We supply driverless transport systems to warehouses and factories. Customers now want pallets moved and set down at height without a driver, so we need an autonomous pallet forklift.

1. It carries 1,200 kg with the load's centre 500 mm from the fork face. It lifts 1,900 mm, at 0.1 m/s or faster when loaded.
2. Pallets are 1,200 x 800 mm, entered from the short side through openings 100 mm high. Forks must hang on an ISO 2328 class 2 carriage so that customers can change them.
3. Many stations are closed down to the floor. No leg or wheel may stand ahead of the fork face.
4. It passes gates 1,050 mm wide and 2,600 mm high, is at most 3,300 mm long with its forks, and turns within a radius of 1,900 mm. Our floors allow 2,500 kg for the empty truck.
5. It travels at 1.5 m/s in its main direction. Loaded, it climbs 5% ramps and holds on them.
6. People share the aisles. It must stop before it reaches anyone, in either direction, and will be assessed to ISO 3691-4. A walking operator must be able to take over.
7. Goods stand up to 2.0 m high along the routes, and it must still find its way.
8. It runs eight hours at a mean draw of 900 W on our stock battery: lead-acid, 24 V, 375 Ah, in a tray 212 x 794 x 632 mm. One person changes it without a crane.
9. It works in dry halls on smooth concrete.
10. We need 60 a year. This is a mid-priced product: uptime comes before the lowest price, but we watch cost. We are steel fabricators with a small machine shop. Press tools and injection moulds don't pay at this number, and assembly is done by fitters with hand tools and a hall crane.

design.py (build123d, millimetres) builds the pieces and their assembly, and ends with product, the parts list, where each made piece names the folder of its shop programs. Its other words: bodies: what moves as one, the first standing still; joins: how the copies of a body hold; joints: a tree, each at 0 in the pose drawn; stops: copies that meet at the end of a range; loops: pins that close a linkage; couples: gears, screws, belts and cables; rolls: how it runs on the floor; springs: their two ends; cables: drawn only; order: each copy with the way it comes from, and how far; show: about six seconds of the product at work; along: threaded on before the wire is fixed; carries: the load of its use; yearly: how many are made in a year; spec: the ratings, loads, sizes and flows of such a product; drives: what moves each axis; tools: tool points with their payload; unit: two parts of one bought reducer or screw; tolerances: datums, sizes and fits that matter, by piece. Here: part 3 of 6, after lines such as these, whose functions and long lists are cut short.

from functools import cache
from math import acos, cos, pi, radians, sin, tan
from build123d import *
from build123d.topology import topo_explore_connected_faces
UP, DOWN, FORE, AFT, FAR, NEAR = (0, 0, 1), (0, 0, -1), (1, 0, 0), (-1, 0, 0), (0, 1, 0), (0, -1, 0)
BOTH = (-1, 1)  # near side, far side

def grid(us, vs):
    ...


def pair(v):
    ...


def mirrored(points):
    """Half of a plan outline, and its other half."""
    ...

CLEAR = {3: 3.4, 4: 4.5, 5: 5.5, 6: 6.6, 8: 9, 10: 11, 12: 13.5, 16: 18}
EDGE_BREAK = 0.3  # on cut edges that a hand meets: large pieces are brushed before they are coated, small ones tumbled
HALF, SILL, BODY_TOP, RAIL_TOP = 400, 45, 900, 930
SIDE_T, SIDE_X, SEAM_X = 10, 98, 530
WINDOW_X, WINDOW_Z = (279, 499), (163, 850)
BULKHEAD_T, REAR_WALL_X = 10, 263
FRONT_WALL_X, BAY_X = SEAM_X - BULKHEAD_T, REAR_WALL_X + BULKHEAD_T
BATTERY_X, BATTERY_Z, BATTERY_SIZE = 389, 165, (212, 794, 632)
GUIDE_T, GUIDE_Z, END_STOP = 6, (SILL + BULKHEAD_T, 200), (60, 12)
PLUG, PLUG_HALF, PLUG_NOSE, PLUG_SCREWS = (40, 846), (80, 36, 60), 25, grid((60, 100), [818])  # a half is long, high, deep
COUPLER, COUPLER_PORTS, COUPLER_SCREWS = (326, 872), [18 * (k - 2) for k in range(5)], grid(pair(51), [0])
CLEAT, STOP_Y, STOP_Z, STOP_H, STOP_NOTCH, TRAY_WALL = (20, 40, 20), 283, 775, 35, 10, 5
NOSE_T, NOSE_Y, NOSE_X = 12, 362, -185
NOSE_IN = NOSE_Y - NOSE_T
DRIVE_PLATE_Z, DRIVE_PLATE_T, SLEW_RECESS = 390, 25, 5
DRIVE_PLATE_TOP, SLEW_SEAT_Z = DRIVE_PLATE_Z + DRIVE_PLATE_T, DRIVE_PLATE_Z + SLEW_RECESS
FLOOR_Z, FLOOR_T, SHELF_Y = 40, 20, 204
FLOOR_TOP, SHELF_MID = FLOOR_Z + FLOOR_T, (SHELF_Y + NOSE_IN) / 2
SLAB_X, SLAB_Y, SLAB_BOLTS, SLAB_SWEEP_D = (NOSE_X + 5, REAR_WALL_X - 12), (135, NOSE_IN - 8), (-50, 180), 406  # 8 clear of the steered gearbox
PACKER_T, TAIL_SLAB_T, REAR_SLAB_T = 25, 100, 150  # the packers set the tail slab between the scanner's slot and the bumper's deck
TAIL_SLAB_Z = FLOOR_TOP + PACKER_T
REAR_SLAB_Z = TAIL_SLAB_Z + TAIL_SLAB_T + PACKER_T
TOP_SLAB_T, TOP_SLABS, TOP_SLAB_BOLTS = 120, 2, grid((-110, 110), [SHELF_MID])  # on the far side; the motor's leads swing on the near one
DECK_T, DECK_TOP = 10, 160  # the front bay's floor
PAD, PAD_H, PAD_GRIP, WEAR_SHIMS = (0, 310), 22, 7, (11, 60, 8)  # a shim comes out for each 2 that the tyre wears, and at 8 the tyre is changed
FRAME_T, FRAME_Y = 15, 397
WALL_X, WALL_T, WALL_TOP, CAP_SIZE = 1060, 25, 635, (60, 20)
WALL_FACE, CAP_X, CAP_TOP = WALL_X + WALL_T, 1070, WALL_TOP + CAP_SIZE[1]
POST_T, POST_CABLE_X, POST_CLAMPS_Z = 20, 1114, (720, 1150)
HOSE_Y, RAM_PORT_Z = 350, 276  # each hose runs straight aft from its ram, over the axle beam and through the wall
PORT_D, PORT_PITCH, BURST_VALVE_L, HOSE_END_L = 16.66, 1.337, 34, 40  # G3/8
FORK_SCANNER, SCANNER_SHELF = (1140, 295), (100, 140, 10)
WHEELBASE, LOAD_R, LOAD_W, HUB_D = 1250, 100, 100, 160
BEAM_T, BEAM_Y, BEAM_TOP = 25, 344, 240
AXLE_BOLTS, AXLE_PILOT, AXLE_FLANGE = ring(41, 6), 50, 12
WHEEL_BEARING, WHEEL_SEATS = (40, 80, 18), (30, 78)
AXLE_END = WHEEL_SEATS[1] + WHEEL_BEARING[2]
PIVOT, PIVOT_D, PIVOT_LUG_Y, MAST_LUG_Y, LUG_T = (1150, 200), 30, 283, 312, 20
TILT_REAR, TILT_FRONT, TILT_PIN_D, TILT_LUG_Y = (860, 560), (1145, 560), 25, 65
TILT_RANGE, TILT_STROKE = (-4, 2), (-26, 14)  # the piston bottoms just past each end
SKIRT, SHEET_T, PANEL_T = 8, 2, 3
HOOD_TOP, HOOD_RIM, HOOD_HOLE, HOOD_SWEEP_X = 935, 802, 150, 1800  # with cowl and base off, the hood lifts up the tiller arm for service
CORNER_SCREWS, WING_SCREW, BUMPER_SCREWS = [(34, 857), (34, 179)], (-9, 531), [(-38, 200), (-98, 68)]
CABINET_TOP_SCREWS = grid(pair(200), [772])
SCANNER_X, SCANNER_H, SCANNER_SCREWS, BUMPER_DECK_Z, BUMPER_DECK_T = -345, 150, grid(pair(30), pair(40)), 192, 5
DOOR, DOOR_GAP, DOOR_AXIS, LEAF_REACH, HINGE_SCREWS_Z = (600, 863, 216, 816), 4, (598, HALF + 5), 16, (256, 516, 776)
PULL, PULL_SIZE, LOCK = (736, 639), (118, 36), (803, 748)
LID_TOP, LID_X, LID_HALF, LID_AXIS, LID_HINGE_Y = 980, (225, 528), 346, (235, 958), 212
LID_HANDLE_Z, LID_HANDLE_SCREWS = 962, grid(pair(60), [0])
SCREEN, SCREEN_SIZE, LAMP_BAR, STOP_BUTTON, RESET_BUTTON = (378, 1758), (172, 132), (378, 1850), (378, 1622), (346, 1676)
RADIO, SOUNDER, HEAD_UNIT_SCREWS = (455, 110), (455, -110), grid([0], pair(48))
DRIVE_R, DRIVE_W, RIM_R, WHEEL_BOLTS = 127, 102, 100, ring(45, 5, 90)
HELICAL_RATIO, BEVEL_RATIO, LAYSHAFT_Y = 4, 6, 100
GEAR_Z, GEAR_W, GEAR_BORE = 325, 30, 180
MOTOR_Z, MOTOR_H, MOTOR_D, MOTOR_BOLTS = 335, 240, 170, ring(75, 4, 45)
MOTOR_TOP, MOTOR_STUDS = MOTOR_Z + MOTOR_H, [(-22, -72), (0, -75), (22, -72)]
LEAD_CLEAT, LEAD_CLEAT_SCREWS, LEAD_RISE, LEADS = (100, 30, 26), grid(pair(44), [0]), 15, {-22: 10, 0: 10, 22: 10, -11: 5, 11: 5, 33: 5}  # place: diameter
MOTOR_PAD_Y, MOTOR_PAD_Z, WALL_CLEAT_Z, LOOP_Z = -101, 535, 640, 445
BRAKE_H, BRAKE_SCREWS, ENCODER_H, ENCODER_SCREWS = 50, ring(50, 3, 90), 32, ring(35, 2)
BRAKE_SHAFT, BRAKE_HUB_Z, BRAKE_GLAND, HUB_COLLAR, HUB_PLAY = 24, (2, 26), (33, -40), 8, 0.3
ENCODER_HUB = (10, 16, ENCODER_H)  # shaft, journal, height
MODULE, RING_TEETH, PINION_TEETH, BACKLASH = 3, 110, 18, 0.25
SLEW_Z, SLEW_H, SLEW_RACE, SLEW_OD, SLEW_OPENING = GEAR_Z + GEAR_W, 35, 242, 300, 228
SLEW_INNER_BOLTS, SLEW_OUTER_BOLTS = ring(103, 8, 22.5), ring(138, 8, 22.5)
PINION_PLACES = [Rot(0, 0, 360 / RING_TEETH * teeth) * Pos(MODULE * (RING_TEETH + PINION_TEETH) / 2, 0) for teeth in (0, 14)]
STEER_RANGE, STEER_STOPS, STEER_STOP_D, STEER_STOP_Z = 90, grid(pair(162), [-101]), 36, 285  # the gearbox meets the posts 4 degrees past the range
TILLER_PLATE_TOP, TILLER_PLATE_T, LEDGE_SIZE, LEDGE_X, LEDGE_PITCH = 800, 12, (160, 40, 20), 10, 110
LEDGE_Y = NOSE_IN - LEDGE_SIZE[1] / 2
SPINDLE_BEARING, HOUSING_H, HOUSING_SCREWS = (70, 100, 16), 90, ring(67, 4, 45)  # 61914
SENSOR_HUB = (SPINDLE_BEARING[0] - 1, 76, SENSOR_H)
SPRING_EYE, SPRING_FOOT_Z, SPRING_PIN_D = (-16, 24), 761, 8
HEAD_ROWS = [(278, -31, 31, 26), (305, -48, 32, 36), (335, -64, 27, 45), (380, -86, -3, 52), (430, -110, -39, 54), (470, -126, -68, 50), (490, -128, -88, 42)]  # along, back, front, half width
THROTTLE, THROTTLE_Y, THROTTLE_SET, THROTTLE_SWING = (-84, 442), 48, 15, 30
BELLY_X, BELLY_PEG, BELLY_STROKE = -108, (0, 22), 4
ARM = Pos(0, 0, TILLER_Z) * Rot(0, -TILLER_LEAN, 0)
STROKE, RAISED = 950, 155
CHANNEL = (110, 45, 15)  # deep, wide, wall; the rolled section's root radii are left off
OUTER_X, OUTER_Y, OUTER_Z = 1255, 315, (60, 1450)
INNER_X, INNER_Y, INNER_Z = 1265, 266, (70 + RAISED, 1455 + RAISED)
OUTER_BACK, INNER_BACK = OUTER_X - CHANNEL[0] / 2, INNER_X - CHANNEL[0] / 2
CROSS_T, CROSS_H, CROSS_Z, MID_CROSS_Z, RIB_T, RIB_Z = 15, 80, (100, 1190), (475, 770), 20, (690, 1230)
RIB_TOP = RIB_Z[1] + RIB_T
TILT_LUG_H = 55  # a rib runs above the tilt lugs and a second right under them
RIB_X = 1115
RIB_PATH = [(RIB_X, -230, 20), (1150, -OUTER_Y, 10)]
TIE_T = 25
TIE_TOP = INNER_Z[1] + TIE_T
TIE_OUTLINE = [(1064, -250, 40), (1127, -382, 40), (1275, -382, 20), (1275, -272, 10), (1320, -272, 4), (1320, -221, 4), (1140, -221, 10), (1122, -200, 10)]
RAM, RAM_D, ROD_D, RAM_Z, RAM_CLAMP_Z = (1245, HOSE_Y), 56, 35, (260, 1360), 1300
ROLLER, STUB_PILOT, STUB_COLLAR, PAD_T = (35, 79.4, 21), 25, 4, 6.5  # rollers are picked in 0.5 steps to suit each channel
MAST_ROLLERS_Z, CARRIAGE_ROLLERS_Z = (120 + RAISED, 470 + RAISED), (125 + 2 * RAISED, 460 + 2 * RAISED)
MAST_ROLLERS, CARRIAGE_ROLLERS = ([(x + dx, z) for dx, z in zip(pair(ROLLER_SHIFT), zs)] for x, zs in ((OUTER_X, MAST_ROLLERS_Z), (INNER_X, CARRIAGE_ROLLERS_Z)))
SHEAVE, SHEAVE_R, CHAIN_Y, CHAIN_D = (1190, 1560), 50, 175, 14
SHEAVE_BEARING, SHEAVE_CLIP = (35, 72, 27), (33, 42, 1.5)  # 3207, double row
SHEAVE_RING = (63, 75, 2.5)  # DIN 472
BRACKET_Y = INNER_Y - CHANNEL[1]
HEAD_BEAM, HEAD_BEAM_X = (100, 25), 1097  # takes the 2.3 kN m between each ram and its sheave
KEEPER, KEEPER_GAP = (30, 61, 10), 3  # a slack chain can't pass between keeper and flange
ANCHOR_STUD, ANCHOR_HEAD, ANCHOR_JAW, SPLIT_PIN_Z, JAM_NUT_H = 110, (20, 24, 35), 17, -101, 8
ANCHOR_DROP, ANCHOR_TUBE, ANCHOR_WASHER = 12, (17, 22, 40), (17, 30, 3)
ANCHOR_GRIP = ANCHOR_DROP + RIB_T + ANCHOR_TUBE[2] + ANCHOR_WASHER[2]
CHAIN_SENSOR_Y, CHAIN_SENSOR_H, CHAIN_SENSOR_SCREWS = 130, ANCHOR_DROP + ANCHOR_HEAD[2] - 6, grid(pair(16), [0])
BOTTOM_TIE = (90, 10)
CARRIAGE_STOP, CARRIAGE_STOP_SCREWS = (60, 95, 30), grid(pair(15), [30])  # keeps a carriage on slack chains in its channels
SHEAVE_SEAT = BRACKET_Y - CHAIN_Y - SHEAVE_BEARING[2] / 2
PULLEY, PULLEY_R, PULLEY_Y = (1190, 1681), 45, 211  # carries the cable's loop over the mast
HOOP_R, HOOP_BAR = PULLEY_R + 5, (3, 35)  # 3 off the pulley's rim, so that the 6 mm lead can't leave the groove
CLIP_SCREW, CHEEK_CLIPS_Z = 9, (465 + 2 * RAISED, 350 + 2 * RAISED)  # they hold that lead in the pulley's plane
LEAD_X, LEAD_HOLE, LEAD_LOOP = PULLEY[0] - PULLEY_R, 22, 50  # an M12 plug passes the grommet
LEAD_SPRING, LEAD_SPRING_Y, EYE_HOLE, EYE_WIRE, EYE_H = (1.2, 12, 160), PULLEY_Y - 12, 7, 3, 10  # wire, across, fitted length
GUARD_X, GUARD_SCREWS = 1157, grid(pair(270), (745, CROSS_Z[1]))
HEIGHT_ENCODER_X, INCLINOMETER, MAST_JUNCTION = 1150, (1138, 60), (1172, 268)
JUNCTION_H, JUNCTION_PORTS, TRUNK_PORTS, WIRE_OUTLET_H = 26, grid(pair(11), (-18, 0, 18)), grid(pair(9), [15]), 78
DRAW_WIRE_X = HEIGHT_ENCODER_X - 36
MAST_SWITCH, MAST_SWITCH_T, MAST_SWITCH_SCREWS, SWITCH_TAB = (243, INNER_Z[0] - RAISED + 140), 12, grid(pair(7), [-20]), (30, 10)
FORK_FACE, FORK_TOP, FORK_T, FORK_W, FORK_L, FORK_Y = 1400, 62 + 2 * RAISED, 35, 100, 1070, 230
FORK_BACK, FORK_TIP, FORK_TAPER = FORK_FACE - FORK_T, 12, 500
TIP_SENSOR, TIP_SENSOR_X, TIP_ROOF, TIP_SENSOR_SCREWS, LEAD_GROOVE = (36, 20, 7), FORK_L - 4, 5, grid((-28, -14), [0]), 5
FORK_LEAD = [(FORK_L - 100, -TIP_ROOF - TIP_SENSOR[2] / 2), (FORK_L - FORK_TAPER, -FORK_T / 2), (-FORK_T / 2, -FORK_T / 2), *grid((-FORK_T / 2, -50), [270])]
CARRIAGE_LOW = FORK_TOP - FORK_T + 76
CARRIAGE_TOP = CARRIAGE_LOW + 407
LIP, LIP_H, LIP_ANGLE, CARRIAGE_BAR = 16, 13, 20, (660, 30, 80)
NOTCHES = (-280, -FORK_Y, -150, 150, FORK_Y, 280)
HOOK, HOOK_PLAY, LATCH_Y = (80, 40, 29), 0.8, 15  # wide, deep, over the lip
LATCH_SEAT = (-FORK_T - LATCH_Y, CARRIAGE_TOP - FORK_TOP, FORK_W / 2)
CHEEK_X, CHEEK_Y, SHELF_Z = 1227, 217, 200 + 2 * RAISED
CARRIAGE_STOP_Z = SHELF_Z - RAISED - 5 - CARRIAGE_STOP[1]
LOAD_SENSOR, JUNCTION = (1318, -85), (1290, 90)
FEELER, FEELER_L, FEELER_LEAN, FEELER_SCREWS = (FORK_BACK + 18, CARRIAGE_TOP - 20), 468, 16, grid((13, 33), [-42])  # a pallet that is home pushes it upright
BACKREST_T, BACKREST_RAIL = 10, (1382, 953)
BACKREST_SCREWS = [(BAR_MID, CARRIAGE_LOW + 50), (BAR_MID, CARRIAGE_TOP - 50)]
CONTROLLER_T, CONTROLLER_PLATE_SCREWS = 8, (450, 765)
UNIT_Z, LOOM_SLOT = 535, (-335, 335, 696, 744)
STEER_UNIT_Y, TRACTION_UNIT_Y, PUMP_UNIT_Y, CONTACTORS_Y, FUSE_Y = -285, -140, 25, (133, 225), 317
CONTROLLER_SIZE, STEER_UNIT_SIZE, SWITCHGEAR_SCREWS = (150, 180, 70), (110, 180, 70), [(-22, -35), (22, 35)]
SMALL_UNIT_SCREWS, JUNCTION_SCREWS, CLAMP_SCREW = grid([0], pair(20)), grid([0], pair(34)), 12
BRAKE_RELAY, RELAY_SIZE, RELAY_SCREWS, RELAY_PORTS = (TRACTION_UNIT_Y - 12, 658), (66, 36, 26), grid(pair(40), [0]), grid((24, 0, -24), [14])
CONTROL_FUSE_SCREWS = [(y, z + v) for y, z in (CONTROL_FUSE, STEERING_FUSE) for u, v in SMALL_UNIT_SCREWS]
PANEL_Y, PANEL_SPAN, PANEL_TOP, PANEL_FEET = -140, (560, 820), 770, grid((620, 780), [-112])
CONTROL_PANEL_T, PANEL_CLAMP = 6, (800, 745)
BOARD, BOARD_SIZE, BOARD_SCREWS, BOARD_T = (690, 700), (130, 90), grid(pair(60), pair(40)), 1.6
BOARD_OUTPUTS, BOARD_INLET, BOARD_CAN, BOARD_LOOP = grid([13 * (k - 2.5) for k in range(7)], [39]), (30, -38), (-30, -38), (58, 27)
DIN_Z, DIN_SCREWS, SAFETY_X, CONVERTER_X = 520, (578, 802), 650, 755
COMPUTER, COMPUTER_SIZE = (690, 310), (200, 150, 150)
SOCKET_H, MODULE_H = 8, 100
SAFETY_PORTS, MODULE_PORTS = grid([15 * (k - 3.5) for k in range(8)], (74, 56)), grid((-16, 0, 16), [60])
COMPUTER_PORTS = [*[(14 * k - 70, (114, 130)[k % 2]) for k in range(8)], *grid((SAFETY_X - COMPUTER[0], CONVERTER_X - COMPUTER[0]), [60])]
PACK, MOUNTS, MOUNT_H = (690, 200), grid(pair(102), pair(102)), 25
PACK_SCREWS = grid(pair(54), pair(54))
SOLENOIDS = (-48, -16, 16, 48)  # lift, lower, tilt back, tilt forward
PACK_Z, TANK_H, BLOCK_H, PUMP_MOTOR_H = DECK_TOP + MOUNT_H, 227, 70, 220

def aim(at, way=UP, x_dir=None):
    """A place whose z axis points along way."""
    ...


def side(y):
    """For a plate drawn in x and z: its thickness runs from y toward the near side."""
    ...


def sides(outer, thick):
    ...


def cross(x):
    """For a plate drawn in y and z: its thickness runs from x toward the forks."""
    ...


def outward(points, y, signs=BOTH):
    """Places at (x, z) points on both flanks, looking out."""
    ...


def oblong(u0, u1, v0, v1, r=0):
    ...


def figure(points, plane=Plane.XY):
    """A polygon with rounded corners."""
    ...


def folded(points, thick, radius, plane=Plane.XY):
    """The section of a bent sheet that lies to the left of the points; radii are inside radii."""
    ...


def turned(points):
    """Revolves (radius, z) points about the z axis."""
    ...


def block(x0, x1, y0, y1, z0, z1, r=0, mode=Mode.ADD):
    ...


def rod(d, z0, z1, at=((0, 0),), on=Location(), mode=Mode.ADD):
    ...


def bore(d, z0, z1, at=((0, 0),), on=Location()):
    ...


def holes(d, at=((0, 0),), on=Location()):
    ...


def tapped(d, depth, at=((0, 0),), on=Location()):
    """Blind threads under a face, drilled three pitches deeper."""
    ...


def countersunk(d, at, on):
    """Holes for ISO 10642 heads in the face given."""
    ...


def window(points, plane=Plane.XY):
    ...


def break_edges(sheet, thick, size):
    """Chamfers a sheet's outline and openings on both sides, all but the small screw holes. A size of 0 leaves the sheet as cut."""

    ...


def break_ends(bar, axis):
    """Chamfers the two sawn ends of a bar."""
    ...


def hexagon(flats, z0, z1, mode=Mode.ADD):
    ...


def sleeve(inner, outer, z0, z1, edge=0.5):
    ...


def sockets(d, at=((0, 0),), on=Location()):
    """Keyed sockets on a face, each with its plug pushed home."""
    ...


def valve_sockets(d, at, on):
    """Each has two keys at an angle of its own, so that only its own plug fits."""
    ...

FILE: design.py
# ---------------------------------------------------------------- mast and carriage


def channel(length):
    """Its back lies on the x axis and its flanges point along y."""
    deep, wide, wall = CHANNEL
    block(*pair(deep / 2), 0, wide, *pair(length / 2))
    block(*pair(deep / 2 - wall), wall, wide, *pair(length / 2), mode=Mode.SUBTRACT)


def make_outer_channel():
    with BuildPart() as rail:
        channel(OUTER_Z[1] - OUTER_Z[0])
        break_ends(rail.part, Axis.Z)
    return rail.part


def make_inner_channel(hand):
    with BuildPart() as rail:
        channel(INNER_Z[1] - INNER_Z[0])
        break_ends(rail.part, Axis.Z)
        holes(STUB_PILOT, [(x - INNER_X, z - sum(INNER_Z) / 2) for x, z in MAST_ROLLERS], side(0))
        if hand > 0:
            mirror(about=Plane.YZ, mode=Mode.REPLACE)
    return rail.part


def make_near_inner_channel():
    return make_inner_channel(-1)


def make_far_inner_channel():
    return make_inner_channel(1)


def make_mast_cross_bar():
    with BuildPart() as bar:
        block(*pair(OUTER_Y), *pair(CROSS_H / 2), 0, CROSS_T)
        holes(6, [(y, 0) for y, z in GUARD_SCREWS if z == CROSS_Z[1]])
    return bar.part


def make_mast_cross_plate():
    with BuildPart() as plate:
        block(*pair(OUTER_Y), *MID_CROSS_Z, 0, CROSS_T)
        holes(6, [p for p in GUARD_SCREWS if p[1] < MID_CROSS_Z[1]])
        for y in pair(135):  # hand holes at the tilt pin's ends
            window(oblong(y - 55, y + 55, TILT_FRONT[1] - 35, TILT_FRONT[1] + 45, 30))
    return plate.part


def make_lower_rib():
    with BuildPart() as rib:
        extrude(figure(mirrored([*RIB_PATH, (OUTER_BACK - CROSS_T, -OUTER_Y)])), RIB_T)
        holes(4, SMALL_UNIT_SCREWS, Pos(*INCLINOMETER))
        holes(6, [(LEAD_X, LEAD_SPRING_Y)])
    return rib.part


def make_tilt_rib():
    with BuildPart() as rib:
        extrude(figure(mirrored([(1125, -120, 20), (1160, -OUTER_Y, 10), (OUTER_BACK - CROSS_T, -OUTER_Y)])), RIB_T)
    return rib.part


def make_anchor_rib(edge=EDGE_BREAK):
    with BuildPart() as rib:
        extrude(figure(mirrored([*RIB_PATH, (OUTER_BACK, -OUTER_Y)])), RIB_T)
        holes(17, grid([SHEAVE[0] - SHEAVE_R], pair(CHAIN_Y)))
        holes(5, HEAD_UNIT_SCREWS, Pos(HEIGHT_ENCODER_X, 0))
        holes(4, JUNCTION_SCREWS, Pos(*MAST_JUNCTION))
        holes(LEAD_HOLE, [(LEAD_X, PULLEY_Y)])
        tapped(4, 10, on=aim((RIB_X, PULLEY_Y - CLIP_SCREW, RIB_T / 2), AFT))
        for y in pair(CHAIN_SENSOR_Y):
            holes(4, CHAIN_SENSOR_SCREWS, Pos(SHEAVE[0] - SHEAVE_R, y))
        break_edges(rib.part, RIB_T, edge)
    return rib.part


def make_mast_lug():
    x, z = PIVOT
    with BuildPart() as lug:
        extrude(figure([(x - 40, z - 45, 30), (OUTER_BACK, z - 55), (OUTER_BACK, z + 120), (x - 40, z + 35, 30)]), BEAM_T)
        holes(PIVOT_D + 6, [PIVOT])
    return lug.part


def make_pivot_bush():
    """Pressed in 0.08 tight, which closes its bore by as much; the lugs beside it keep it in."""
    inner, outer, length = PIVOT_D / 2 + 0.04, PIVOT_D / 2 + 3.04, BEAM_T - 1
    with BuildPart() as bush:
        turned([(inner + 0.5, -length), (outer - 0.5, -length), (outer, 1.5 - length), (outer, 0), (23, 0), (23, 3.5), (inner + 0.5, 3.5), (inner, 3), (inner, 0.5 - length)])
    return bush.part


def make_tilt_lug():
    x, z = TILT_FRONT
    with BuildPart() as lug:
        extrude(figure([(x - 31, z - 31, 26), (OUTER_BACK - CROSS_T, z - TILT_LUG_H), (OUTER_BACK - CROSS_T, z + TILT_LUG_H), (x - 31, z + 31, 26)]), LUG_T)
        holes(TILT_PIN_D, [TILT_FRONT])
    return lug.part


def make_ram_foot():
    with BuildPart() as foot:
        extrude(figure([(-42, OUTER_Y - RAM[1]), (42, OUTER_Y - RAM[1]), (30, 29, 15), (-30, 29, 15)]), LUG_T)
        holes(CLEAR[12])
    return foot.part


def make_ram_collar():
    with BuildPart() as collar:
        extrude(figure([(-40, OUTER_Y - RAM[1]), (40, OUTER_Y - RAM[1]), (38, 38, 35), (-38, 38, 35)]), 8)
        holes(RAM_D + 3)  # room to swing an unbolted ram off its foot
    return collar.part


def make_ram_barrel():
    length = RAM_Z[1] - RAM_Z[0]
    with BuildPart() as barrel:
        turned([(0, 0), (RAM_D / 2 - 1, 0), (RAM_D / 2, 1), (RAM_D / 2, length - 3), (RAM_D / 2 - 3, length), (ROD_D / 2 + 0.04, length),
                (ROD_D / 2 + 0.04, 60 + STROKE), (22.5, 60 + STROKE), (22.5, 30), (0, 30)])
        bore(12, 0, 18)
        bore(PORT_D, 14, 30, on=aim((0, 0, RAM_PORT_Z - RAM_Z[0]), AFT))
        bore(6, RAM_PORT_Z - RAM_Z[0] - 4, 31, [(-12.5, 0)])  # oil way
    return barrel.part


def make_ram_rod():
    length = INNER_Z[1] - RAISED - RAM_Z[0] - 30
    with BuildPart() as plunger:
        turned([(0, -length), (22.45, -length), (22.45, 30 - length), (ROD_D / 2, 30 - length), (ROD_D / 2, -1), (ROD_D / 2 - 1, 0), (0, 0)])
        bore(12, -22, 0)
    return plunger.part


def make_burst_valve():
    with BuildPart() as valve:
        rod(PORT_D, -12, BURST_VALVE_L)
        hexagon(22, 0, BURST_VALVE_L - 12)
        holes(6)
    return valve.part


def make_hose_end():
    """Swivel nut and crimped ferrule; it seats on the valve's nipple at z = 0."""
    with BuildPart() as fitting:
        hexagon(22, -10, 6)
        turned([(0, 6), (10, 6), (10, HOSE_END_L, 2), (0, HOSE_END_L)])
        bore(PORT_D, -10, 0)
        holes(5)
    return fitting.part


def make_tilt_barrel():
    with BuildPart() as barrel:
        rod(76, 26, 215, on=cross(0))
        rod(48, -44.5, 44.5, on=side(0))
        block(0, 28, -25, 25, -18, 18)
        block(40, 100, -25, 25, 28, 66, 3)  # load-holding valve
        bore(63, 120 + TILT_STROKE[0], 150 + TILT_STROKE[1], on=cross(0))
        bore(32.08, 150, 215, on=cross(0))
        holes(TILT_PIN_D, on=side(0))
    return barrel.part


def make_tilt_rod():
    eye = TILT_FRONT[0] - TILT_REAR[0]
    with BuildPart() as piston:
        rod(62.9, 120, 150, on=cross(0))
        rod(32, 150, eye - 16, on=cross(0))
        rod(48, -44, 44, [(eye, 0)], side(0))
        holes(TILT_PIN_D, [(eye, 0)], side(0))
    return piston.part


def make_top_tie(edge=EDGE_BREAK):
    with BuildPart() as tie:
        extrude(figure(mirrored(TIE_OUTLINE)), TIE_T)
        holes(14, grid(RAM[:1], pair(RAM[1])))
        break_edges(tie.part, TIE_T, edge)
    return tie.part


def make_head_beam():
    with BuildPart() as bar:
        block(HEAD_BEAM_X, HEAD_BEAM_X + HEAD_BEAM[1], *pair(BRACKET_Y), 0, HEAD_BEAM[0])
        tapped(4, 10, on=aim((DRAW_WIRE_X, 0, 0), DOWN))
    return bar.part


def make_chain_keeper():
    with BuildPart() as bar:
        Box(*KEEPER)
    return bar.part


def make_switch_tab():
    """It stands on the lower cross bar; its origin lies behind the switch's sensing face."""
    with BuildPart() as tab:
        block(*pair(SWITCH_TAB[0] / 2), CROSS_Z[0] + CROSS_H / 2 - MAST_SWITCH[1], 10, -SWITCH_TAB[1], 0)
        holes(CLEAR[4], MAST_SWITCH_SCREWS)
    return tab.part


def make_mast_switch():
    with BuildPart() as switch:
        block(-13, 13, -30, 10, 0, MAST_SWITCH_T, 2)
        sockets(10, on=aim((0, 10, MAST_SWITCH_T / 2), FAR))
        bore(4, 0, 8, MAST_SWITCH_SCREWS)
    return switch.part


def make_bottom_tie():
    with BuildPart() as bar:
        block(*pair(BRACKET_Y), 0, BOTTOM_TIE[0], 0, BOTTOM_TIE[1])
        holes(10, CARRIAGE_STOP_SCREWS, Pos(0, CARRIAGE_STOP_Z - INNER_Z[0]))
    return bar.part


def make_carriage_stop():
    with BuildPart() as stop:
        block(*pair(CARRIAGE_STOP[0] / 2), 0, CARRIAGE_STOP[1], 0, CARRIAGE_STOP[2])
        holes(CLEAR[10], CARRIAGE_STOP_SCREWS)
    return stop.part


def make_sheave_bracket():
    back, top = HEAD_BEAM_X - 8, INNER_Z[1]
    with BuildPart() as plate:
        extrude(figure([(back, top), (back, top - HEAD_BEAM[0] - 10, 8), (INNER_BACK, SHEAVE[1] - 75), (INNER_BACK, top)]), BEAM_T)
        holes(STUB_PILOT, [SHEAVE])
    return plate.part


def stub_root(collar, length):
    pilot = (STUB_PILOT - 0.1) / 2
    return [(0, -12), (pilot - 1, -12), (pilot, -11), (pilot, 0), (collar / 2, 0), (collar / 2, length)]

def make_roller_stub():
    seat, end = (ROLLER[0] + 0.01) / 2, STUB_COLLAR + ROLLER[2] - 0.3
    with BuildPart() as stub:
        turned([*stub_root(46, STUB_COLLAR), (seat, STUB_COLLAR), (seat, end - 1), (seat - 1, end), (0, end)])
        tapped(8, 16, on=Pos(0, 0, end))
    return stub.part


def make_thrust_pad():
    """Keeps the roller on its stub and takes the side thrust on the channel's web."""
    with BuildPart() as pad:
        turned([(0, 0), (23, 0), (23, PAD_T - 1.5), (21.5, PAD_T), (0, PAD_T)])
        countersunk(8, [(0, 0)], Pos(0, 0, PAD_T - 0.8))
        bore(17.96, PAD_T - 0.8, PAD_T)
    return pad.part


def make_sheave_stub():
    seat, groove = (SHEAVE_BEARING[0] + 0.01) / 2, SHEAVE_SEAT + SHEAVE_BEARING[2] + 0.1
    with BuildPart() as stub:
        turned([*stub_root(44, SHEAVE_SEAT), (seat, SHEAVE_SEAT), (seat, groove), (SHEAVE_CLIP[0] / 2, groove), (SHEAVE_CLIP[0] / 2, groove + 1.6),
                (seat, groove + 1.6), (seat, groove + 5), (seat - 1, groove + 6), (0, groove + 6)])
    return stub.part


def make_chain_sheave():
    """Its bearing lies between a shoulder and a DIN 472 ring."""
    seat, tread, wide = (SHEAVE_BEARING[1] - 0.02) / 2, SHEAVE_R - CHAIN_D / 2, SHEAVE_BEARING[2] / 2  # N6 seat
    groove, beyond, back, face = SHEAVE_RING[1] / 2, wide + SHEAVE_RING[2] + 0.15, wide + 3.5, wide + 8
    with BuildPart() as sheave:
        turned([(seat - 4, -back), (52.5, -back), (53, 0.5 - back), (53, -10), (tread, -10), (tread, 10), (53, 10), (53, face - 0.5), (52.5, face),
                (seat + 1, face), (seat, face - 1), (seat, beyond), (groove, beyond), (groove, wide), (seat, wide), (seat, -wide), (seat - 4, -wide)])
    return sheave.part


def make_chain_sensor():
    """An inductive sensor on its stand; it looks along y at the anchor's head, and loses it when that drops."""
    with BuildPart() as sensor:
        block(-22, 22, -10, 10, 0, 4, 3)
        block(-10, 10, -5, 5, 4, CHAIN_SENSOR_H + 8)
        rod(12, -10, CHAIN_Y - ANCHOR_HEAD[1] / 2 - 2 - CHAIN_SENSOR_Y, on=aim((0, 0, CHAIN_SENSOR_H), FAR))
        holes(CLEAR[4], CHAIN_SENSOR_SCREWS)
    return sensor.part


def make_chain_anchor():
    deep, wide, high = ANCHOR_HEAD
    with BuildPart() as anchor:
        turned([(0, -ANCHOR_STUD), (6.5, -ANCHOR_STUD), (8, 1.5 - ANCHOR_STUD), (8, 0), (0, 0)])
        block(*pair(deep / 2), *pair(wide / 2), 0, high, 3)
        block(*pair(deep / 2), *pair(CHAIN_D / 2 + 0.5), ANCHOR_JAW, high, mode=Mode.SUBTRACT)
        holes(4, [(0, SPLIT_PIN_Z)], side(0))
    return anchor.part


def make_pulley_bracket():
    x, z = PULLEY
    with BuildPart() as plate:
        extrude(figure([(x - 30, TIE_TOP), (x + 30, TIE_TOP), (x + 11, z + 12, 8), (x - 11, z + 12, 8)]), 10)
        holes(8, [PULLEY])
    return plate.part


def make_pulley_axle():
    reach = BRACKET_Y - PULLEY_Y
    with BuildPart() as axle:
        turned([(0, -10), (4, -10), (4, 0), (8, 0), (8, reach - 7.1), (5, reach - 7.1), (5, reach + 7.1), (8, reach + 7.1), (8, reach + 11), (0, reach + 11)])
        hexagon(5, reach + 7, reach + 11, Mode.SUBTRACT)
    return axle.part


def make_cable_pulley():
    with BuildPart() as pulley:
        turned([(PULLEY_R - 7, -7), (PULLEY_R + 2, -7), (PULLEY_R + 2, -5), (PULLEY_R - 4.5, -4), (PULLEY_R - 4.5, 4), (PULLEY_R + 2, 5), (PULLEY_R + 2, 7), (PULLEY_R - 7, 7)])
        rod(18, -7, 7)
        with PolarLocations(23, 3, 90):
            Box(33, 3, 8)
        holes(10.1)
    return pulley.part


def make_cable_keeper():
    """A hoop of flat bar about the pulley; its legs stand on the top tie."""
    thick, wide = HOOP_BAR
    with BuildPart() as hoop:
        for r, mode in ((HOOP_R + thick, Mode.ADD), (HOOP_R, Mode.SUBTRACT)):
            with BuildSketch():
                with Locations((0, -HOOP_R)):
                    SlotCenterToCenter(2 * HOOP_R, 2 * r, rotation=90)
            extrude(amount=wide, mode=mode)
        split(bisect_by=Plane.ZX.offset(TIE_TOP - PULLEY[1]))
    return hoop.part


def wire_eye(hole, wire, place):
    with Locations(place):
        Torus((hole + wire) / 2, wire / 2)


def make_spring_eye():
    with BuildPart() as eye:
        rod(6, -12, 0)
        hexagon(10, 0, 5)
        wire_eye(EYE_HOLE, EYE_WIRE, aim((0, 0, EYE_H), NEAR))
    return eye.part


def make_lead_spring():
    """Its length is taken inside its hooks; the coils are drawn as a sleeve."""
    wire, across, length = LEAD_SPRING
    inner = across - 2 * wire
    with BuildPart() as spring:
        sleeve(inner, across, 7, length - 7, 0.3)
        for z in (inner / 2, length - inner / 2):
            wire_eye(inner, wire, aim((0, 0, z), FORE))
    return spring.part


def make_lead_grip():
    """A mesh sleeve on the lead, with its eye to one side."""
    eye = LEAD_SPRING_Y - PULLEY_Y
    with BuildPart() as grip:
        sleeve(6, 9, 3, 63)
        block(-1, 1, eye, -3.5, 4, 6)
        wire_eye(EYE_HOLE, EYE_WIRE, side(eye))
    return grip.part


def make_mast_guard(edge=EDGE_BREAK):
    with BuildPart() as guard:
        block(-300, 300, 725, 1212, 0, PANEL_T, 8)
        with BuildSketch():
            with Locations((0, 968)):
                with GridLocations(26, 138, 21, 3):
                    SlotOverall(124, 11, rotation=90)
        extrude(amount=PANEL_T, mode=Mode.SUBTRACT)
        holes(8, GUARD_SCREWS)
        break_edges(guard.part, PANEL_T, edge)
    return guard.part


def make_carriage_cheek():
    low, high = CARRIAGE_ROLLERS_Z
    front = FORK_BACK - CARRIAGE_BAR[1]
    with BuildPart() as plate:
        extrude(figure([(CHEEK_X, low - 36, 20), (1300, low - 36, 10), (1318, CARRIAGE_LOW + 17, 10), (front, CARRIAGE_LOW + 17), (front, high + 34), (CHEEK_X, high + 34, 20)]), LUG_T)
        holes(STUB_PILOT, CARRIAGE_ROLLERS)
        tapped(4, 10, grid(CHEEK_CLIPS_Z, [0]), aim((CHEEK_X, 0, CHEEK_Y - PULLEY_Y + CLIP_SCREW), AFT))
    return plate.part


def make_carriage_shelf(edge=EDGE_BREAK):
    with BuildPart() as plate:
        block(1222, FORK_BACK - CARRIAGE_BAR[1], *pair(CHEEK_Y - LUG_T), 0, LUG_T)
        holes(17, grid([SHEAVE[0] + SHEAVE_R], pair(CHAIN_Y)))
        holes(4, SMALL_UNIT_SCREWS, Pos(*LOAD_SENSOR))
        holes(4, JUNCTION_SCREWS, Pos(*JUNCTION))
        break_edges(plate.part, LUG_T, edge)
    return plate.part


def make_carriage_bar():
    """The fork bears on y = 0, and the lip's crest is z = 0."""
    long, thick, high = CARRIAGE_BAR
    with BuildPart() as bar:
        extrude(figure([(0, 0), (0, -high), (thick, -high), (thick, -LIP_H), (LIP + LIP_H * tan(radians(LIP_ANGLE)), -LIP_H, 2), (LIP, 0)], Plane.YZ), long / 2, both=True)
        for x in NOTCHES:
            block(x - 8, x + 8, 0, thick, -10, 0, mode=Mode.SUBTRACT)
        for s in BOTH:
            tapped(10, 22, on=aim((s * long / 2, thick / 2, -50), (s, 0, 0)))
        tapped(4, 10, FEELER_SCREWS, side(0) * Pos(0, FEELER[1] - CARRIAGE_TOP))
    return bar.part


def make_feeler_switch():
    """Its base is z = 0, and its shaft lies along x."""
    with BuildPart() as switch:
        block(8, 38, -50, 14, 0, 28, 3)
        sockets(12, on=aim((23, -50, 14), NEAR))
        bore(7.1, 8, 30, [(0, FEELER[0] - FORK_BACK)], cross(0))
        holes(CLEAR[4], FEELER_SCREWS)
    return switch.part


def make_feeler_rod():
    with BuildPart() as feeler:
        rod(7, -29.9, 0, on=side(0))
        rod(18, -7.8, 7.8, on=side(0))
        turned([(0, -FEELER_L), (6, -FEELER_L, 4), (6, 35 - FEELER_L), (2.5, 40 - FEELER_L), (2.5, 0), (0, 0)])
    return feeler.part


def make_fork():
    """The origin is the corner between the shank's face and the blade's top. Its hooks are to ISO 2328 class 2A."""
    wide, deep, high = HOOK
    top, nose = CARRIAGE_TOP + high + 10 - FORK_TOP, LIP_H - 2
    hook = [(0, 0), (0, -high), (deep, -high), (deep, nose), (LIP + 1.5 + nose * tan(radians(LIP_ANGLE)), nose), (LIP + 1.5, 0, 2)]
    left, right = (FORK_W / 2 + half for half in pair(TIP_SENSOR[1] / 2 + 1))
    pocket = [(0, left), (0, right), (50, right), (112, 0), (90, 0), (50, left)]
    with BuildPart() as fork:
        extrude(figure([(0, 0, 20), (0, top, 10), (-FORK_T, top), (-FORK_T, -FORK_T, 40), (FORK_L - FORK_TAPER, -FORK_T), (FORK_L, -FORK_TIP, 4), (FORK_L, 0, 4)]), FORK_W)
        for lip, way in ((CARRIAGE_TOP, -1), (CARRIAGE_LOW - HOOK_PLAY, 1)):
            extrude(figure([(-FORK_T - p[0], lip - FORK_TOP + way * p[1], *p[2:]) for p in hook], Plane.XY.offset(FORK_W / 2)), wide / 2, both=True)
        bore(20, -nose, high, on=aim(LATCH_SEAT, FAR))
        extrude(figure([(FORK_L - back, across) for back, across in pocket], Plane.XZ.offset(TIP_ROOF)), FORK_T, dir=NEAR, mode=Mode.SUBTRACT)
        countersunk(4, TIP_SENSOR_SCREWS, aim((TIP_SENSOR_X, 0, FORK_W / 2), FAR))
        with BuildSketch():
            with BuildLine(mode=Mode.PRIVATE) as groove:
                FilletPolyline(*FORK_LEAD, radius=16)
            SlotArc(groove.wire(), LEAD_GROOVE)
        extrude(amount=LEAD_GROOVE, dir=UP, mode=Mode.SUBTRACT)
    return fork.part


def make_fork_tip_sensor():
    """It hangs under z = 0 and looks along x; its lead is moulded in."""
    long, wide, high = TIP_SENSOR
    with BuildPart() as sensor:
        block(-long, 0, *pair(wide / 2), -high, 0, 2)
        bore(4, -0.5, 0, grid(pair(4), [-high / 2]), cross(0))  # lenses
        holes(4, TIP_SENSOR_SCREWS)
    return sensor.part


def make_fork_latch():
    with BuildPart() as latch:
        turned([(0, -38), (7, -38), (7.9, -37), (7.9, -24), (10, -24), (10, 0), (13, 0), (13, 12), (4, 12), (4, 16), (13, 16), (13, 30, 4), (0, 30)])
    return latch.part


def make_backrest_upright(edge=EDGE_BREAK):
    with BuildPart() as plate:
        extrude(figure([(1334, CARRIAGE_LOW + 20, 5), (1368, CARRIAGE_LOW + 20, 5), (1378, 860, 40), (1399, 925, 10), (1399, 977, 6), (1362, 977, 6), (1334, 850, 40)]), BACKREST_T)
        holes(CLEAR[10], BACKREST_SCREWS)
        break_edges(plate.part, BACKREST_T, edge)
    return plate.part


def make_backrest_rail():
    with BuildPart() as tube:
        block(-15, 15, -20, 20, *pair(CARRIAGE_BAR[0] / 2), 6)
        block(-11, 11, -16, 16, *pair(CARRIAGE_BAR[0] / 2), 2, Mode.SUBTRACT)
    return tube.part


# ---------------------------------------------------------------- supply, controls and hydraulics


def make_battery_tray():
    """It is the same from both ends. Its round corners lead it in, and a hook finds an eye inside each end's rim."""
    deep, long, high = BATTERY_SIZE
    with BuildPart() as tray:
        block(*pair(deep / 2), *pair(long / 2), 0, high, 10)
        block(*pair(deep / 2 - TRAY_WALL), *pair(long / 2 - TRAY_WALL), 6, high, 5, Mode.SUBTRACT)
        for s in BOTH:
            block(*pair(deep), s * STOP_Y - LUG_T / 2 - 2, s * STOP_Y + LUG_T / 2 + 2, STOP_Z + STOP_NOTCH - BATTERY_Z, high, mode=Mode.SUBTRACT)
            block(5, 65, *sorted((s * (long / 2 - 1), s * (long / 2 - 55))), high - 8, high, 3)
            bore(25, high - 8, high, [(35, s * (long / 2 - 28))])
    return tray.part


def make_battery():
    """Twelve 3 PzS cells, 198 x 65, linked in series."""
    cells = [65 * (k - 5.5) for k in range(12)]
    with BuildPart() as battery:
        block(-101, 101, -392, 392, 6, 560, 5)
        for k, y in enumerate(cells):
            block(-99, 99, y - 31.5, y + 31.5, 560, 596)
            if k:
                x = 60 if k % 2 else -60
                block(x - 10, x + 10, y - 75, y + 10, 596, 608)
        rod(30, 596, 612, grid([0], cells))
        rod(20, 596, 630, [(-60, cells[0]), (-60, cells[-1])])
    return battery.part


def make_battery_socket():
    """The truck's half of the connector; the halves part at x = 0."""
    long, high, deep = PLUG_HALF
    with BuildPart() as socket:
        block(-long, 0, *pair(high / 2), 0, deep)
        block(-long, 0, -high / 2 - 20, 0, 0, 6, 4)
        block(-PLUG_NOSE - 0.5, 0, *pair(high / 2 - 3), 3, deep - 3, mode=Mode.SUBTRACT)
        holes(CLEAR[6], [(PLUG[0] - y, z - PLUG[1]) for y, z in PLUG_SCREWS])
    return socket.part


def make_battery_plug():
    """The battery's half, which leaves with it."""
    long, high, deep = PLUG_HALF
    with BuildPart() as plug:
        block(0, long, *pair(high / 2), 1, deep - 1)
        block(-PLUG_NOSE, 0, *pair(high / 2 - 3.1), 3.1, deep - 3.1)
        block(0, long, 0, high / 2 + 32, deep / 2, deep / 2 + 14, 8)  # handle
        window(oblong(8, long - 8, high / 2, high / 2 + 24, 4))
    return plug.part


def make_grommet(hole, wall):
    r = hole / 2
    with BuildPart() as grommet:
        turned([(r - 2.5, -wall - 2.5), (r - 0.5, -wall - 2.5), (r + 0.8, -wall), (r, -wall), (r, 0), (r + 4, 0), (r + 4, 2), (r - 2.5, 2, 1.5)])
    return grommet.part


def make_slot_grommet():
    y0, y1, z0, z1 = LOOM_SLOT
    with BuildPart() as edging:
        block(y0, y1, z0, z1, 0, CONTROLLER_T, 20)
        block(y0 - 3, y1 + 3, z0 - 3, z1 + 3, -1.5, 0, 23)
        window(oblong(y0 + 2, y1 - 2, z0 + 2, z1 - 2, 18))
    return edging.part


def corners(size):
    return grid(pair(size[0] / 2 - 7), pair(size[1] / 2 - 12))


def make_controller_plate():
    with BuildPart() as plate:
        block(*pair(NOSE_Y + 6), 425, 790, 0, CONTROLLER_T, 5)
        block(-120, 120, 770, HOOD_RIM - 0.5, 0, CONTROLLER_T, 5)  # props the hood's rim under a leaning hand
        window(oblong(*LOOM_SLOT, 20))
        holes(7.5, grid(pair(NOSE_Y - NOSE_T / 2), CONTROLLER_PLATE_SCREWS))
        holes(6, CABINET_TOP_SCREWS)
        holes(5, CABINET_UNIT_SCREWS)
        holes(4, CONTROL_FUSE_SCREWS)
        holes(4, RELAY_SCREWS, Pos(*BRAKE_RELAY))
    return plate.part


def cased(size):
    """A closed case on a base plate with four screw holes."""
    wide, high, deep = size
    block(*pair(wide / 2), *pair(high / 2), 0, 5, 4)
    block(*pair(wide / 2 - 14), *pair(high / 2), 5, deep, 6)
    holes(CLEAR[5], corners(size))


def make_motor_controller(size):
    top = size[1] / 2
    with BuildPart() as unit:
        cased(size)
        rod(13, -top - 12, -top, [*grid((-24, 0, 24), [38]), (0, 61)], side(0))  # U, V, W and B-
        rod(13, top, top + 12, [(0, 38)], side(0))  # B+
        rod(14, top, top + 12, [(26, 18)], side(0))  # signal plug
    return unit.part


def make_contactor():
    with BuildPart() as unit:
        block(-30, 30, -45, 45, 0, 5, 4)
        block(-14, 14, -25, 25, 5, 24)
        rod(54, -28, 28, [(0, 38)], side(0))
        rod(13, -50, 50, [(0, 38)], side(0))
        holes(CLEAR[5], SWITCHGEAR_SCREWS)
    return unit.part


def make_main_fuse():
    with BuildPart() as unit:
        block(-30, 30, -45, 45, 0, 5, 4)
        block(-14, 14, -40, 40, 5, 50, 4)
        rod(13, -50, 50, [(0, 38)], side(0))
        holes(CLEAR[5], SWITCHGEAR_SCREWS)
    return unit.part


def make_brake_relay():
    wide, high, deep = RELAY_SIZE
    with BuildPart() as unit:
        block(*pair(wide / 2 + 13), *pair(high / 2), 0, 4, 3)
        block(*pair(wide / 2), *pair(high / 2), 4, deep, 2)
        sockets(12, [(u, -out) for u, out in RELAY_PORTS], aim((0, high / 2, 0), FAR))
        holes(CLEAR[4], RELAY_SCREWS)
    return unit.part


def make_control_panel():
    with BuildPart() as panel:
        extrude(folded([(PANEL_Y, PANEL_TOP), (PANEL_Y, DECK_TOP), (-88, DECK_TOP)], CONTROL_PANEL_T, 8, Plane.YZ.offset(PANEL_SPAN[0])), PANEL_SPAN[1] - PANEL_SPAN[0])
        holes(7, PANEL_FEET)
        holes(4, [(PANEL_CLAMP[0] + CLAMP_SCREW, PANEL_CLAMP[1])], side(0))
        holes(5, grid(DIN_SCREWS, [DIN_Z]), side(0))
        holes(5, corners(COMPUTER_SIZE), side(0) * Pos(*COMPUTER))
        holes(3, BOARD_SCREWS, side(0) * Pos(*BOARD))
    return panel.part


def make_output_board():
    with BuildPart() as board:
        block(*pair(BOARD_SIZE[0] / 2), *pair(BOARD_SIZE[1] / 2), 0, BOARD_T)
        valve_sockets(9, BOARD_OUTPUTS[3:], Pos(0, 0, BOARD_T))
        holes(3.2, BOARD_SCREWS)
    return board.part


def make_board_spacer():
    with BuildPart() as spacer:
        hexagon(5.5, 0, 10)
        rod(3, -5, 0)
        bore(3, 3, 10)
    return spacer.part


def make_din_rail():
    """EN 60715 TH35-7.5."""
    with BuildPart() as rail:
        half = [(13.5, 0), (13.5, 6.5), (17.5, 6.5), (17.5, 7.5), (12.5, 7.5), (12.5, 1)]
        extrude(figure([*half, *[(-y, z) for y, z in reversed(half)]], Plane.YZ), 122, both=True)
        holes(CLEAR[5], grid(pair((DIN_SCREWS[1] - DIN_SCREWS[0]) / 2), [0]))
    return rail.part


def make_rail_module(wide, ports):
    half = MODULE_H / 2
    with BuildPart() as module:
        extrude(figure([(-half, 3), (half, 3), (half, 85), (30, 85), (30, 105), (-30, 105), (-30, 85), (-half, 85)], Plane.YZ), wide / 2, both=True)
        window([(-14, 0), (14, 0), (14, 6.5), (17.5, 6.5), (17.5, 7.5), (-17.5, 7.5), (-17.5, 6.5), (-14, 6.5)], Plane.YZ)
        sockets(12, [(u, -out) for u, out in ports], aim((0, half, 0), FAR))
        sockets(12, MODULE_PORTS, side(-half))
    return module.part


def make_computer():
    with BuildPart() as unit:
        cased(COMPUTER_SIZE)
        sockets(14, [(u, -out) for u, out in COMPUTER_PORTS], aim((0, COMPUTER_SIZE[1] / 2, 0), FAR))
        with Locations((0, 0, COMPUTER_SIZE[2])):
            with GridLocations(14, 0, 11, 1):
                Box(8, COMPUTER_SIZE[1], 24, mode=Mode.SUBTRACT)  # cooling fins
    return unit.part


def make_safety_scanner():
    """It hangs from its base at z = 0 with its optics down."""
    with BuildPart() as scanner:
        block(-54, 54, -55, 55, -92, 0, 22)
        turned([(0, -SCANNER_H), (47, -SCANNER_H, 4), (47, 10 - SCANNER_H), (36, -100), (42, -92), (0, -92)])
        bore(5, -12, 0, SCANNER_SCREWS)
        rod(16, 50, 66, on=aim((0, 0, -35), FAR))  # M12 socket
    return scanner.part


def make_small_unit(deep, high):
    """A potted sensor or a fuse holder, with two ears."""
    with BuildPart() as unit:
        block(*pair(deep / 2), -25, 25, 0, 4, 3)
        block(*pair(deep / 2), -14, 14, 4, high, 2)
        holes(CLEAR[4], SMALL_UNIT_SCREWS)
    return unit.part


def make_junction_box():
    with BuildPart() as unit:
        block(-22, 22, -40, 40, 0, 4, 3)
        block(-22, 22, -28, 28, 4, JUNCTION_H, 2)
        sockets(14, JUNCTION_PORTS, Pos(0, 0, JUNCTION_H))
        sockets(14, TRUNK_PORTS, aim((-22, 0, 0), AFT, NEAR))
        holes(CLEAR[4], JUNCTION_SCREWS)
    return unit.part


def make_height_encoder():
    with BuildPart() as unit:
        block(-25, 25, -56, 56, 0, 5, 4)
        block(-42, 42, -25, 25, 5, 66, 6)
        rod(56, 25, 34, on=aim((0, 0, 36), FAR))
        sockets(14, on=aim((14, 34, 50), FAR))
        rod(10, 66, WIRE_OUTLET_H, [(DRAW_WIRE_X - HEIGHT_ENCODER_X, 0)])  # wire outlet
        holes(CLEAR[5], HEAD_UNIT_SCREWS)
    return unit.part


def make_wire_end():
    with BuildPart() as fitting:
        rod(4, 0, 8)
        hexagon(7, -12, 0)
    return fitting.part


def make_cable_clamp():
    """Grips two cables that run along y."""
    with BuildPart() as clamp:
        block(-9, CLAMP_SCREW + 5, -6, 6, 0, 9, 2)
        block(-6, 6, -6, 6, 0, 6, mode=Mode.SUBTRACT)
        holes(CLEAR[4], [(CLAMP_SCREW, 0)])
    return clamp.part


def make_cable_clip():
    """Grips one 6 mm cable that runs along y."""
    with BuildPart() as clip:
        extrude(figure([(-4.5, 0), (-3, 0), (-3, 6, 2.9), (3, 6, 2.9), (3, 0), (CLIP_SCREW + 5, 0), (CLIP_SCREW + 5, 2), (4.5, 2), (4.5, 7.5, 4), (-4.5, 7.5, 4)], Plane.XZ), 6, both=True)
        holes(CLEAR[4], [(CLIP_SCREW, 0)])
    return clip.part


def make_lead_cleat():
    """Its two halves are drawn as one; the leads run along y."""
    with BuildPart() as cleat:
        block(*pair(LEAD_CLEAT[0] / 2), *pair(LEAD_CLEAT[1] / 2), 0, LEAD_CLEAT[2], 3)
        for x, d in LEADS.items():
            holes(d, [(x, LEAD_RISE)], side(0))
        holes(CLEAR[5], LEAD_CLEAT_SCREWS)
    return cleat.part


def make_rubber_mount():
    with BuildPart() as mount:
        rod(30, 0, MOUNT_H)
        rod(8, 1 - DECK_T, MOUNT_H + 16)
    return mount.part


def make_oil_tank():
    with BuildPart() as tank:
        block(-116, 116, -116, 116, 0, 6, 12)
        block(-92, 92, -92, 92, 6, TANK_H, 35)
        block(-88, 88, -88, 88, 10, TANK_H - 4, 31, Mode.SUBTRACT)
        bore(100, TANK_H - 4, TANK_H)
        rod(18, TANK_H - 24, TANK_H, PACK_SCREWS)
        bore(8, TANK_H - 18, TANK_H, PACK_SCREWS)
        rod(22, TANK_H, TANK_H + 22, [(0, 78)])  # filler and breather
        holes(CLEAR[8], MOUNTS)
    return tank.part


def make_valve_block():
    """With the gear pump and strainer under it, four solenoids and the relief valve."""
    with BuildPart() as manifold:
        block(-65, 65, -65, 65, 0, BLOCK_H, 4)
        block(-34, 34, -30, 30, -80, 0, 12)
        rod(16, -170, -80)
        rod(60, -200, -170)
        rod(30, 65, 120, grid(SOLENOIDS, [BLOCK_H / 2]), side(0))
        valve_sockets(14, grid(SOLENOIDS, [BLOCK_H / 2]), side(-120))
        rod(22, -90, -65, [(0, BLOCK_H / 2)], cross(0))
        rod(20, 65, 80, grid((-45, -15, 15, 45), [BLOCK_H / 2]), cross(0))  # G3/8 unions
        holes(CLEAR[8], PACK_SCREWS)
    return manifold.part


def make_pump_motor():
    with BuildPart() as motor:
        turned([(0, 0), (63, 0), (63, PUMP_MOTOR_H, 10), (0, PUMP_MOTOR_H)])
        block(-65, 65, -65, 65, 0, 8, 6)
        holes(CLEAR[8], PACK_SCREWS)
        rod(12, PUMP_MOTOR_H, PUMP_MOTOR_H + 14, grid([0], (-24, 0, 24)))
    return motor.part


# ---------------------------------------------------------------- where the copies stand


def at(points, z, way=UP):
    return [aim((x, y, z), way) for x, y in points]


def on(places, points=((0, 0),), z=0):
    return [place * Pos(u, v, z) for place in places for u, v in points]


def facing_aft(points, x):
    return [aim((x, y, z), AFT, NEAR) for y, z in points]


def flipped(low, high):
    """A level piece drawn on the far side, turned over for the near side."""
    return [Pos(0, 0, high) * Rot(180, 0, 0), Pos(0, 0, low)]


def channels(x, y, span):
    return [Pos(x, -y, sum(span) / 2), Pos(x, y, sum(span) / 2) * Rot(0, 0, 180)]


PADS = grid(PAD[:1], pair(PAD[1]))
AXLES = outward([(WHEELBASE, LOAD_R)], BEAM_Y)
DRIVE_AXLE = aim((0, 0, DRIVE_R), FAR)
PINIONS = [place * Rot(0, 0, 180 / PINION_TEETH) for place in PINION_PLACES]
SPINDLE_SEATS = [Pos(0, 0, TILLER_PLATE_TOP + z) for z in (0, HOUSING_H - SPINDLE_BEARING[2])]
ENCODERS = [Pos(0, 0, MOTOR_TOP + BRAKE_H), aim((0, 0, TILLER_PLATE_TOP - TILLER_PLATE_T), DOWN)]
LEAD_CLEATS = [aim((0, -NOSE_IN, WALL_CLEAT_Z), FAR), aim((0, MOTOR_PAD_Y, MOTOR_PAD_Z), NEAR)]
SPRING_TOP = (ARM * Pos(SPRING_EYE[0], 0, SPRING_EYE[1])).position
THROTTLES = [ARM * place for place in outward([THROTTLE], THROTTLE_Y)]
BELLY = ARM * Pos(BELLY_X, 0, HEAD_ROWS[-1][0])
RAMS = [Pos(RAM[0], -RAM[1]) * Rot(0, 0, 180), Pos(*RAM)]
RAM_PORTS = at(grid([RAM[0] - RAM_D / 2], pair(RAM[1])), RAM_PORT_Z, AFT)
ANCHORS = [*at(grid([SHEAVE[0] - SHEAVE_R], pair(CHAIN_Y)), RIB_TOP + ANCHOR_DROP), *at(grid([SHEAVE[0] + SHEAVE_R], pair(CHAIN_Y)), SHELF_Z + ANCHOR_GRIP)]
SHEAVES = [aim((SHEAVE[0], s * BRACKET_Y, SHEAVE[1]), (0, -s, 0)) for s in BOTH]
CHAIN_SENSORS = [aim((SHEAVE[0] - SHEAVE_R, s * CHAIN_SENSOR_Y, RIB_TOP), UP, (s, 0, 0)) for s in BOTH]
STOP_SEAT = cross(INNER_BACK + BOTTOM_TIE[1]) * Pos(0, CARRIAGE_STOP_Z)
FEELER_SEAT = cross(FORK_BACK) * Pos(0, FEELER[1])
MAST_SWITCH_SEAT = cross(OUTER_BACK - CROSS_T + SWITCH_TAB[1]) * Pos(*MAST_SWITCH)
TIP_SENSORS = at(grid([FORK_FACE + TIP_SENSOR_X], pair(FORK_Y)), FORK_TOP - TIP_ROOF)
ROLLERS = [*outward(MAST_ROLLERS, INNER_Y), *outward(CARRIAGE_ROLLERS, CHEEK_Y)]
SCANNERS = [Pos(SCANNER_X, 0, BUMPER_DECK_Z), Pos(FORK_SCANNER[0], 0, FORK_SCANNER[1])]
PANEL_FACE, CONSOLE_FACE = side(PANEL_Y), side(-HALF - SHEET_T)
STOPS = [CONSOLE_FACE * Pos(*STOP_BUTTON), *outward([STOP_BUTTON], HALF, [1])]
DOOR_HINGES = [Pos(DOOR_AXIS[0], s * DOOR_AXIS[1], HINGE_SCREWS_Z[1]) * Rot(90 - 90 * s, 0, 0) for s in BOTH]
LOCKS = [aim((LOCK[0], s * HALF, LOCK[1]), (0, s, 0), UP) for s in BOTH]
LID_HINGES = at(grid(LID_AXIS[:1], pair(LID_HINGE_Y)), LID_AXIS[1])
LID_FRONT = cross(LID_X[1]) * Pos(0, LID_HANDLE_Z)
CABLE_CLAMPS = [*outward([PANEL_CLAMP], PANEL_Y + CONTROL_PANEL_T, [1]), *on([side(HALF - POST_T)], grid([POST_CABLE_X], POST_CLAMPS_Z))]
CABLE_CLIPS = [*facing_aft([(PULLEY_Y, RIB_TOP - RIB_T / 2)], RIB_X), *facing_aft(grid([PULLEY_Y], CHEEK_CLIPS_Z), CHEEK_X)]
COUPLERS = on([cross(BAY_X)], grid(pair(COUPLER[0]), COUPLER[1:]))
CABINET_UNITS = [(STEER_UNIT_Y, corners(STEER_UNIT_SIZE)), *grid((TRACTION_UNIT_Y, PUMP_UNIT_Y), [corners(CONTROLLER_SIZE)]), *grid((*CONTACTORS_Y, FUSE_Y), [SWITCHGEAR_SCREWS])]
CABINET_UNIT_SCREWS = [(y - u, UNIT_Z + v) for y, screws in CABINET_UNITS for u, v in screws]

PLACES = {
    # Chassis
    "Side plate": sides(HALF, SIDE_T),
    "Bulkhead": [cross(REAR_WALL_X), cross(FRONT_WALL_X)],
    "Battery floor": [Pos(0, 0, GUIDE_Z[0] - BULKHEAD_T)],
    "Battery guide": [cross(WINDOW_X[0] - GUIDE_T), cross(WINDOW_X[1])],
    "Battery end stop": on([side(BATTERY_SIZE[1] / 2 + END_STOP[1])], [(0, WINDOW_Z[0] + 5)]),
    "Nose plate": sides(NOSE_Y, NOSE_T),
    "Drive plate": [Pos(0, 0, DRIVE_PLATE_Z)],
    "Ballast shelf": flipped(FLOOR_Z, FLOOR_TOP),
    "Top rail": flipped(BODY_TOP, RAIL_TOP),
    "Frame plate": sides(FRAME_Y, FRAME_T),
    "Floor plate": [Pos(0, 0, DECK_TOP - DECK_T)],
    "Cross wall": [cross(WALL_X)],
    "Wall cap": [Pos(CAP_X, 0, WALL_TOP + CAP_SIZE[1] / 2)],
    "Scanner shelf": [Pos(0, 0, FORK_SCANNER[1])],
    "Near wheel guard": [Location()],
    "Far wheel guard": [Location()],
    "Axle beam": sides(BEAM_Y, BEAM_T),
    "Pivot lug": sides(PIVOT_LUG_Y, LUG_T),
    "Tilt anchor": sides(TILT_LUG_Y, LUG_T),
    "Cable post": [side(HALF)],
    "Cover post": outward([*CORNER_SCREWS, WING_SCREW, *BUMPER_SCREWS], NOSE_Y),
    "Ledge": at(grid([LEDGE_X], pair(LEDGE_Y)), TILLER_PLATE_TOP - TILLER_PLATE_T - LEDGE_SIZE[2] / 2),
    "Steering stop": at(STEER_STOPS, STEER_STOP_Z),

    "Ballast packer": [*flipped(FLOOR_TOP, TAIL_SLAB_Z), *flipped(REAR_SLAB_Z - PACKER_T, REAR_SLAB_Z)],
    "Tail ballast": flipped(TAIL_SLAB_Z, TAIL_SLAB_Z + TAIL_SLAB_T),
    "Rear ballast": flipped(REAR_SLAB_Z, REAR_SLAB_Z + REAR_SLAB_T),
    "Top ballast": [Pos(0, 0, DRIVE_PLATE_TOP + k * TOP_SLAB_T) for k in range(TOP_SLABS)],
    "Ballast stud": at(grid(SLAB_BOLTS, pair(SHELF_MID)), FLOOR_Z + 340),
    "Top ballast stud": at(TOP_SLAB_BOLTS, DRIVE_PLATE_Z + 290),
    "Ballast nut": [*at(grid(SLAB_BOLTS, pair(SHELF_MID)), REAR_SLAB_Z + REAR_SLAB_T), *at(TOP_SLAB_BOLTS, DRIVE_PLATE_TOP + TOP_SLABS * TOP_SLAB_T)],
    "Wear shim": at(PADS, FLOOR_Z, DOWN),
    "Anti tip pad": at(PADS, FLOOR_Z - WEAR_SHIMS[2], DOWN),
    "Pad screw": at(PADS, FLOOR_Z - WEAR_SHIMS[2] - PAD_GRIP, DOWN),
    # Load wheels
    "Stub axle": AXLES,
    "Axle screw": on(AXLES, AXLE_BOLTS, AXLE_FLANGE),
    "Load wheel hub": AXLES,
    "Load tyre": AXLES,
    "Wheel bearing inner": [axle * Pos(0, 0, z) for axle in AXLES for z in WHEEL_SEATS],
    "Wheel bearing outer": [axle * Pos(0, 0, z) for axle in AXLES for z in WHEEL_SEATS],
    "Wheel spacer": on(AXLES, z=WHEEL_SEATS[0] + WHEEL_BEARING[2]),
    "Axle cap": on(AXLES, z=AXLE_END),
    "Axle cap screw": on(AXLES, z=AXLE_END + 8),
    # Drive unit and steering
    "Gearbox housing": [Location()],
    "Wheel shaft": [DRIVE_AXLE],
    "Layshaft": [Pos(0, LAYSHAFT_Y, 0)],
    "Input pinion": [Location()],
    "Wheel shaft bearing": [DRIVE_AXLE * Pos(0, 0, z) for z in (61, 140)],
    "Layshaft bearing": [Pos(0, LAYSHAFT_Y, z) for z in (214, 259)],
    "Wheel shaft seal": [DRIVE_AXLE * Pos(0, 0, 55)],
    "Drive rim": [DRIVE_AXLE],
    "Drive tyre": [DRIVE_AXLE],
    "Wheel bolt": [DRIVE_AXLE * place for place in at(WHEEL_BOLTS, 12, DOWN)],
    "Ring gear": [Pos(0, 0, GEAR_Z)],
    "Slewing inner ring": [Pos(0, 0, SLEW_Z)],
    "Slewing outer ring": [Pos(0, 0, SLEW_Z)],
    "Ring gear screw": at(SLEW_INNER_BOLTS, SLEW_Z + SLEW_H - 11),
    "Slewing screw": at(SLEW_OUTER_BOLTS, DRIVE_PLATE_TOP),
    "Motor stator": [Pos(0, 0, MOTOR_Z)],
    "Motor rotor": [Pos(0, 0, MOTOR_Z)],
    "Motor bearing": [Pos(0, 0, z) for z in (MOTOR_Z + 7, MOTOR_TOP - 22)],
    "Motor stud": at(MOTOR_BOLTS, MOTOR_TOP + 10),
    "Motor nut": at(MOTOR_BOLTS, MOTOR_TOP),
    "Traction brake": [Pos(0, 0, MOTOR_TOP)],
    "Brake disc": [Pos(0, 0, MOTOR_TOP)],
    "Brake screw": at(BRAKE_SCREWS, MOTOR_TOP + BRAKE_H),
    "Traction encoder": ENCODERS[:1],
    "Encoder hub": ENCODERS[:1],
    "Hub set screw": [place * aim((-shaft / 2 - 6, 0, high + HUB_PLAY + HUB_COLLAR / 2), AFT) for place, (shaft, journal, high) in zip(ENCODERS, (ENCODER_HUB, SENSOR_HUB))],
    "Lead cleat": LEAD_CLEATS,
    "Lead cleat screw": on(LEAD_CLEATS, LEAD_CLEAT_SCREWS, LEAD_CLEAT[2]),
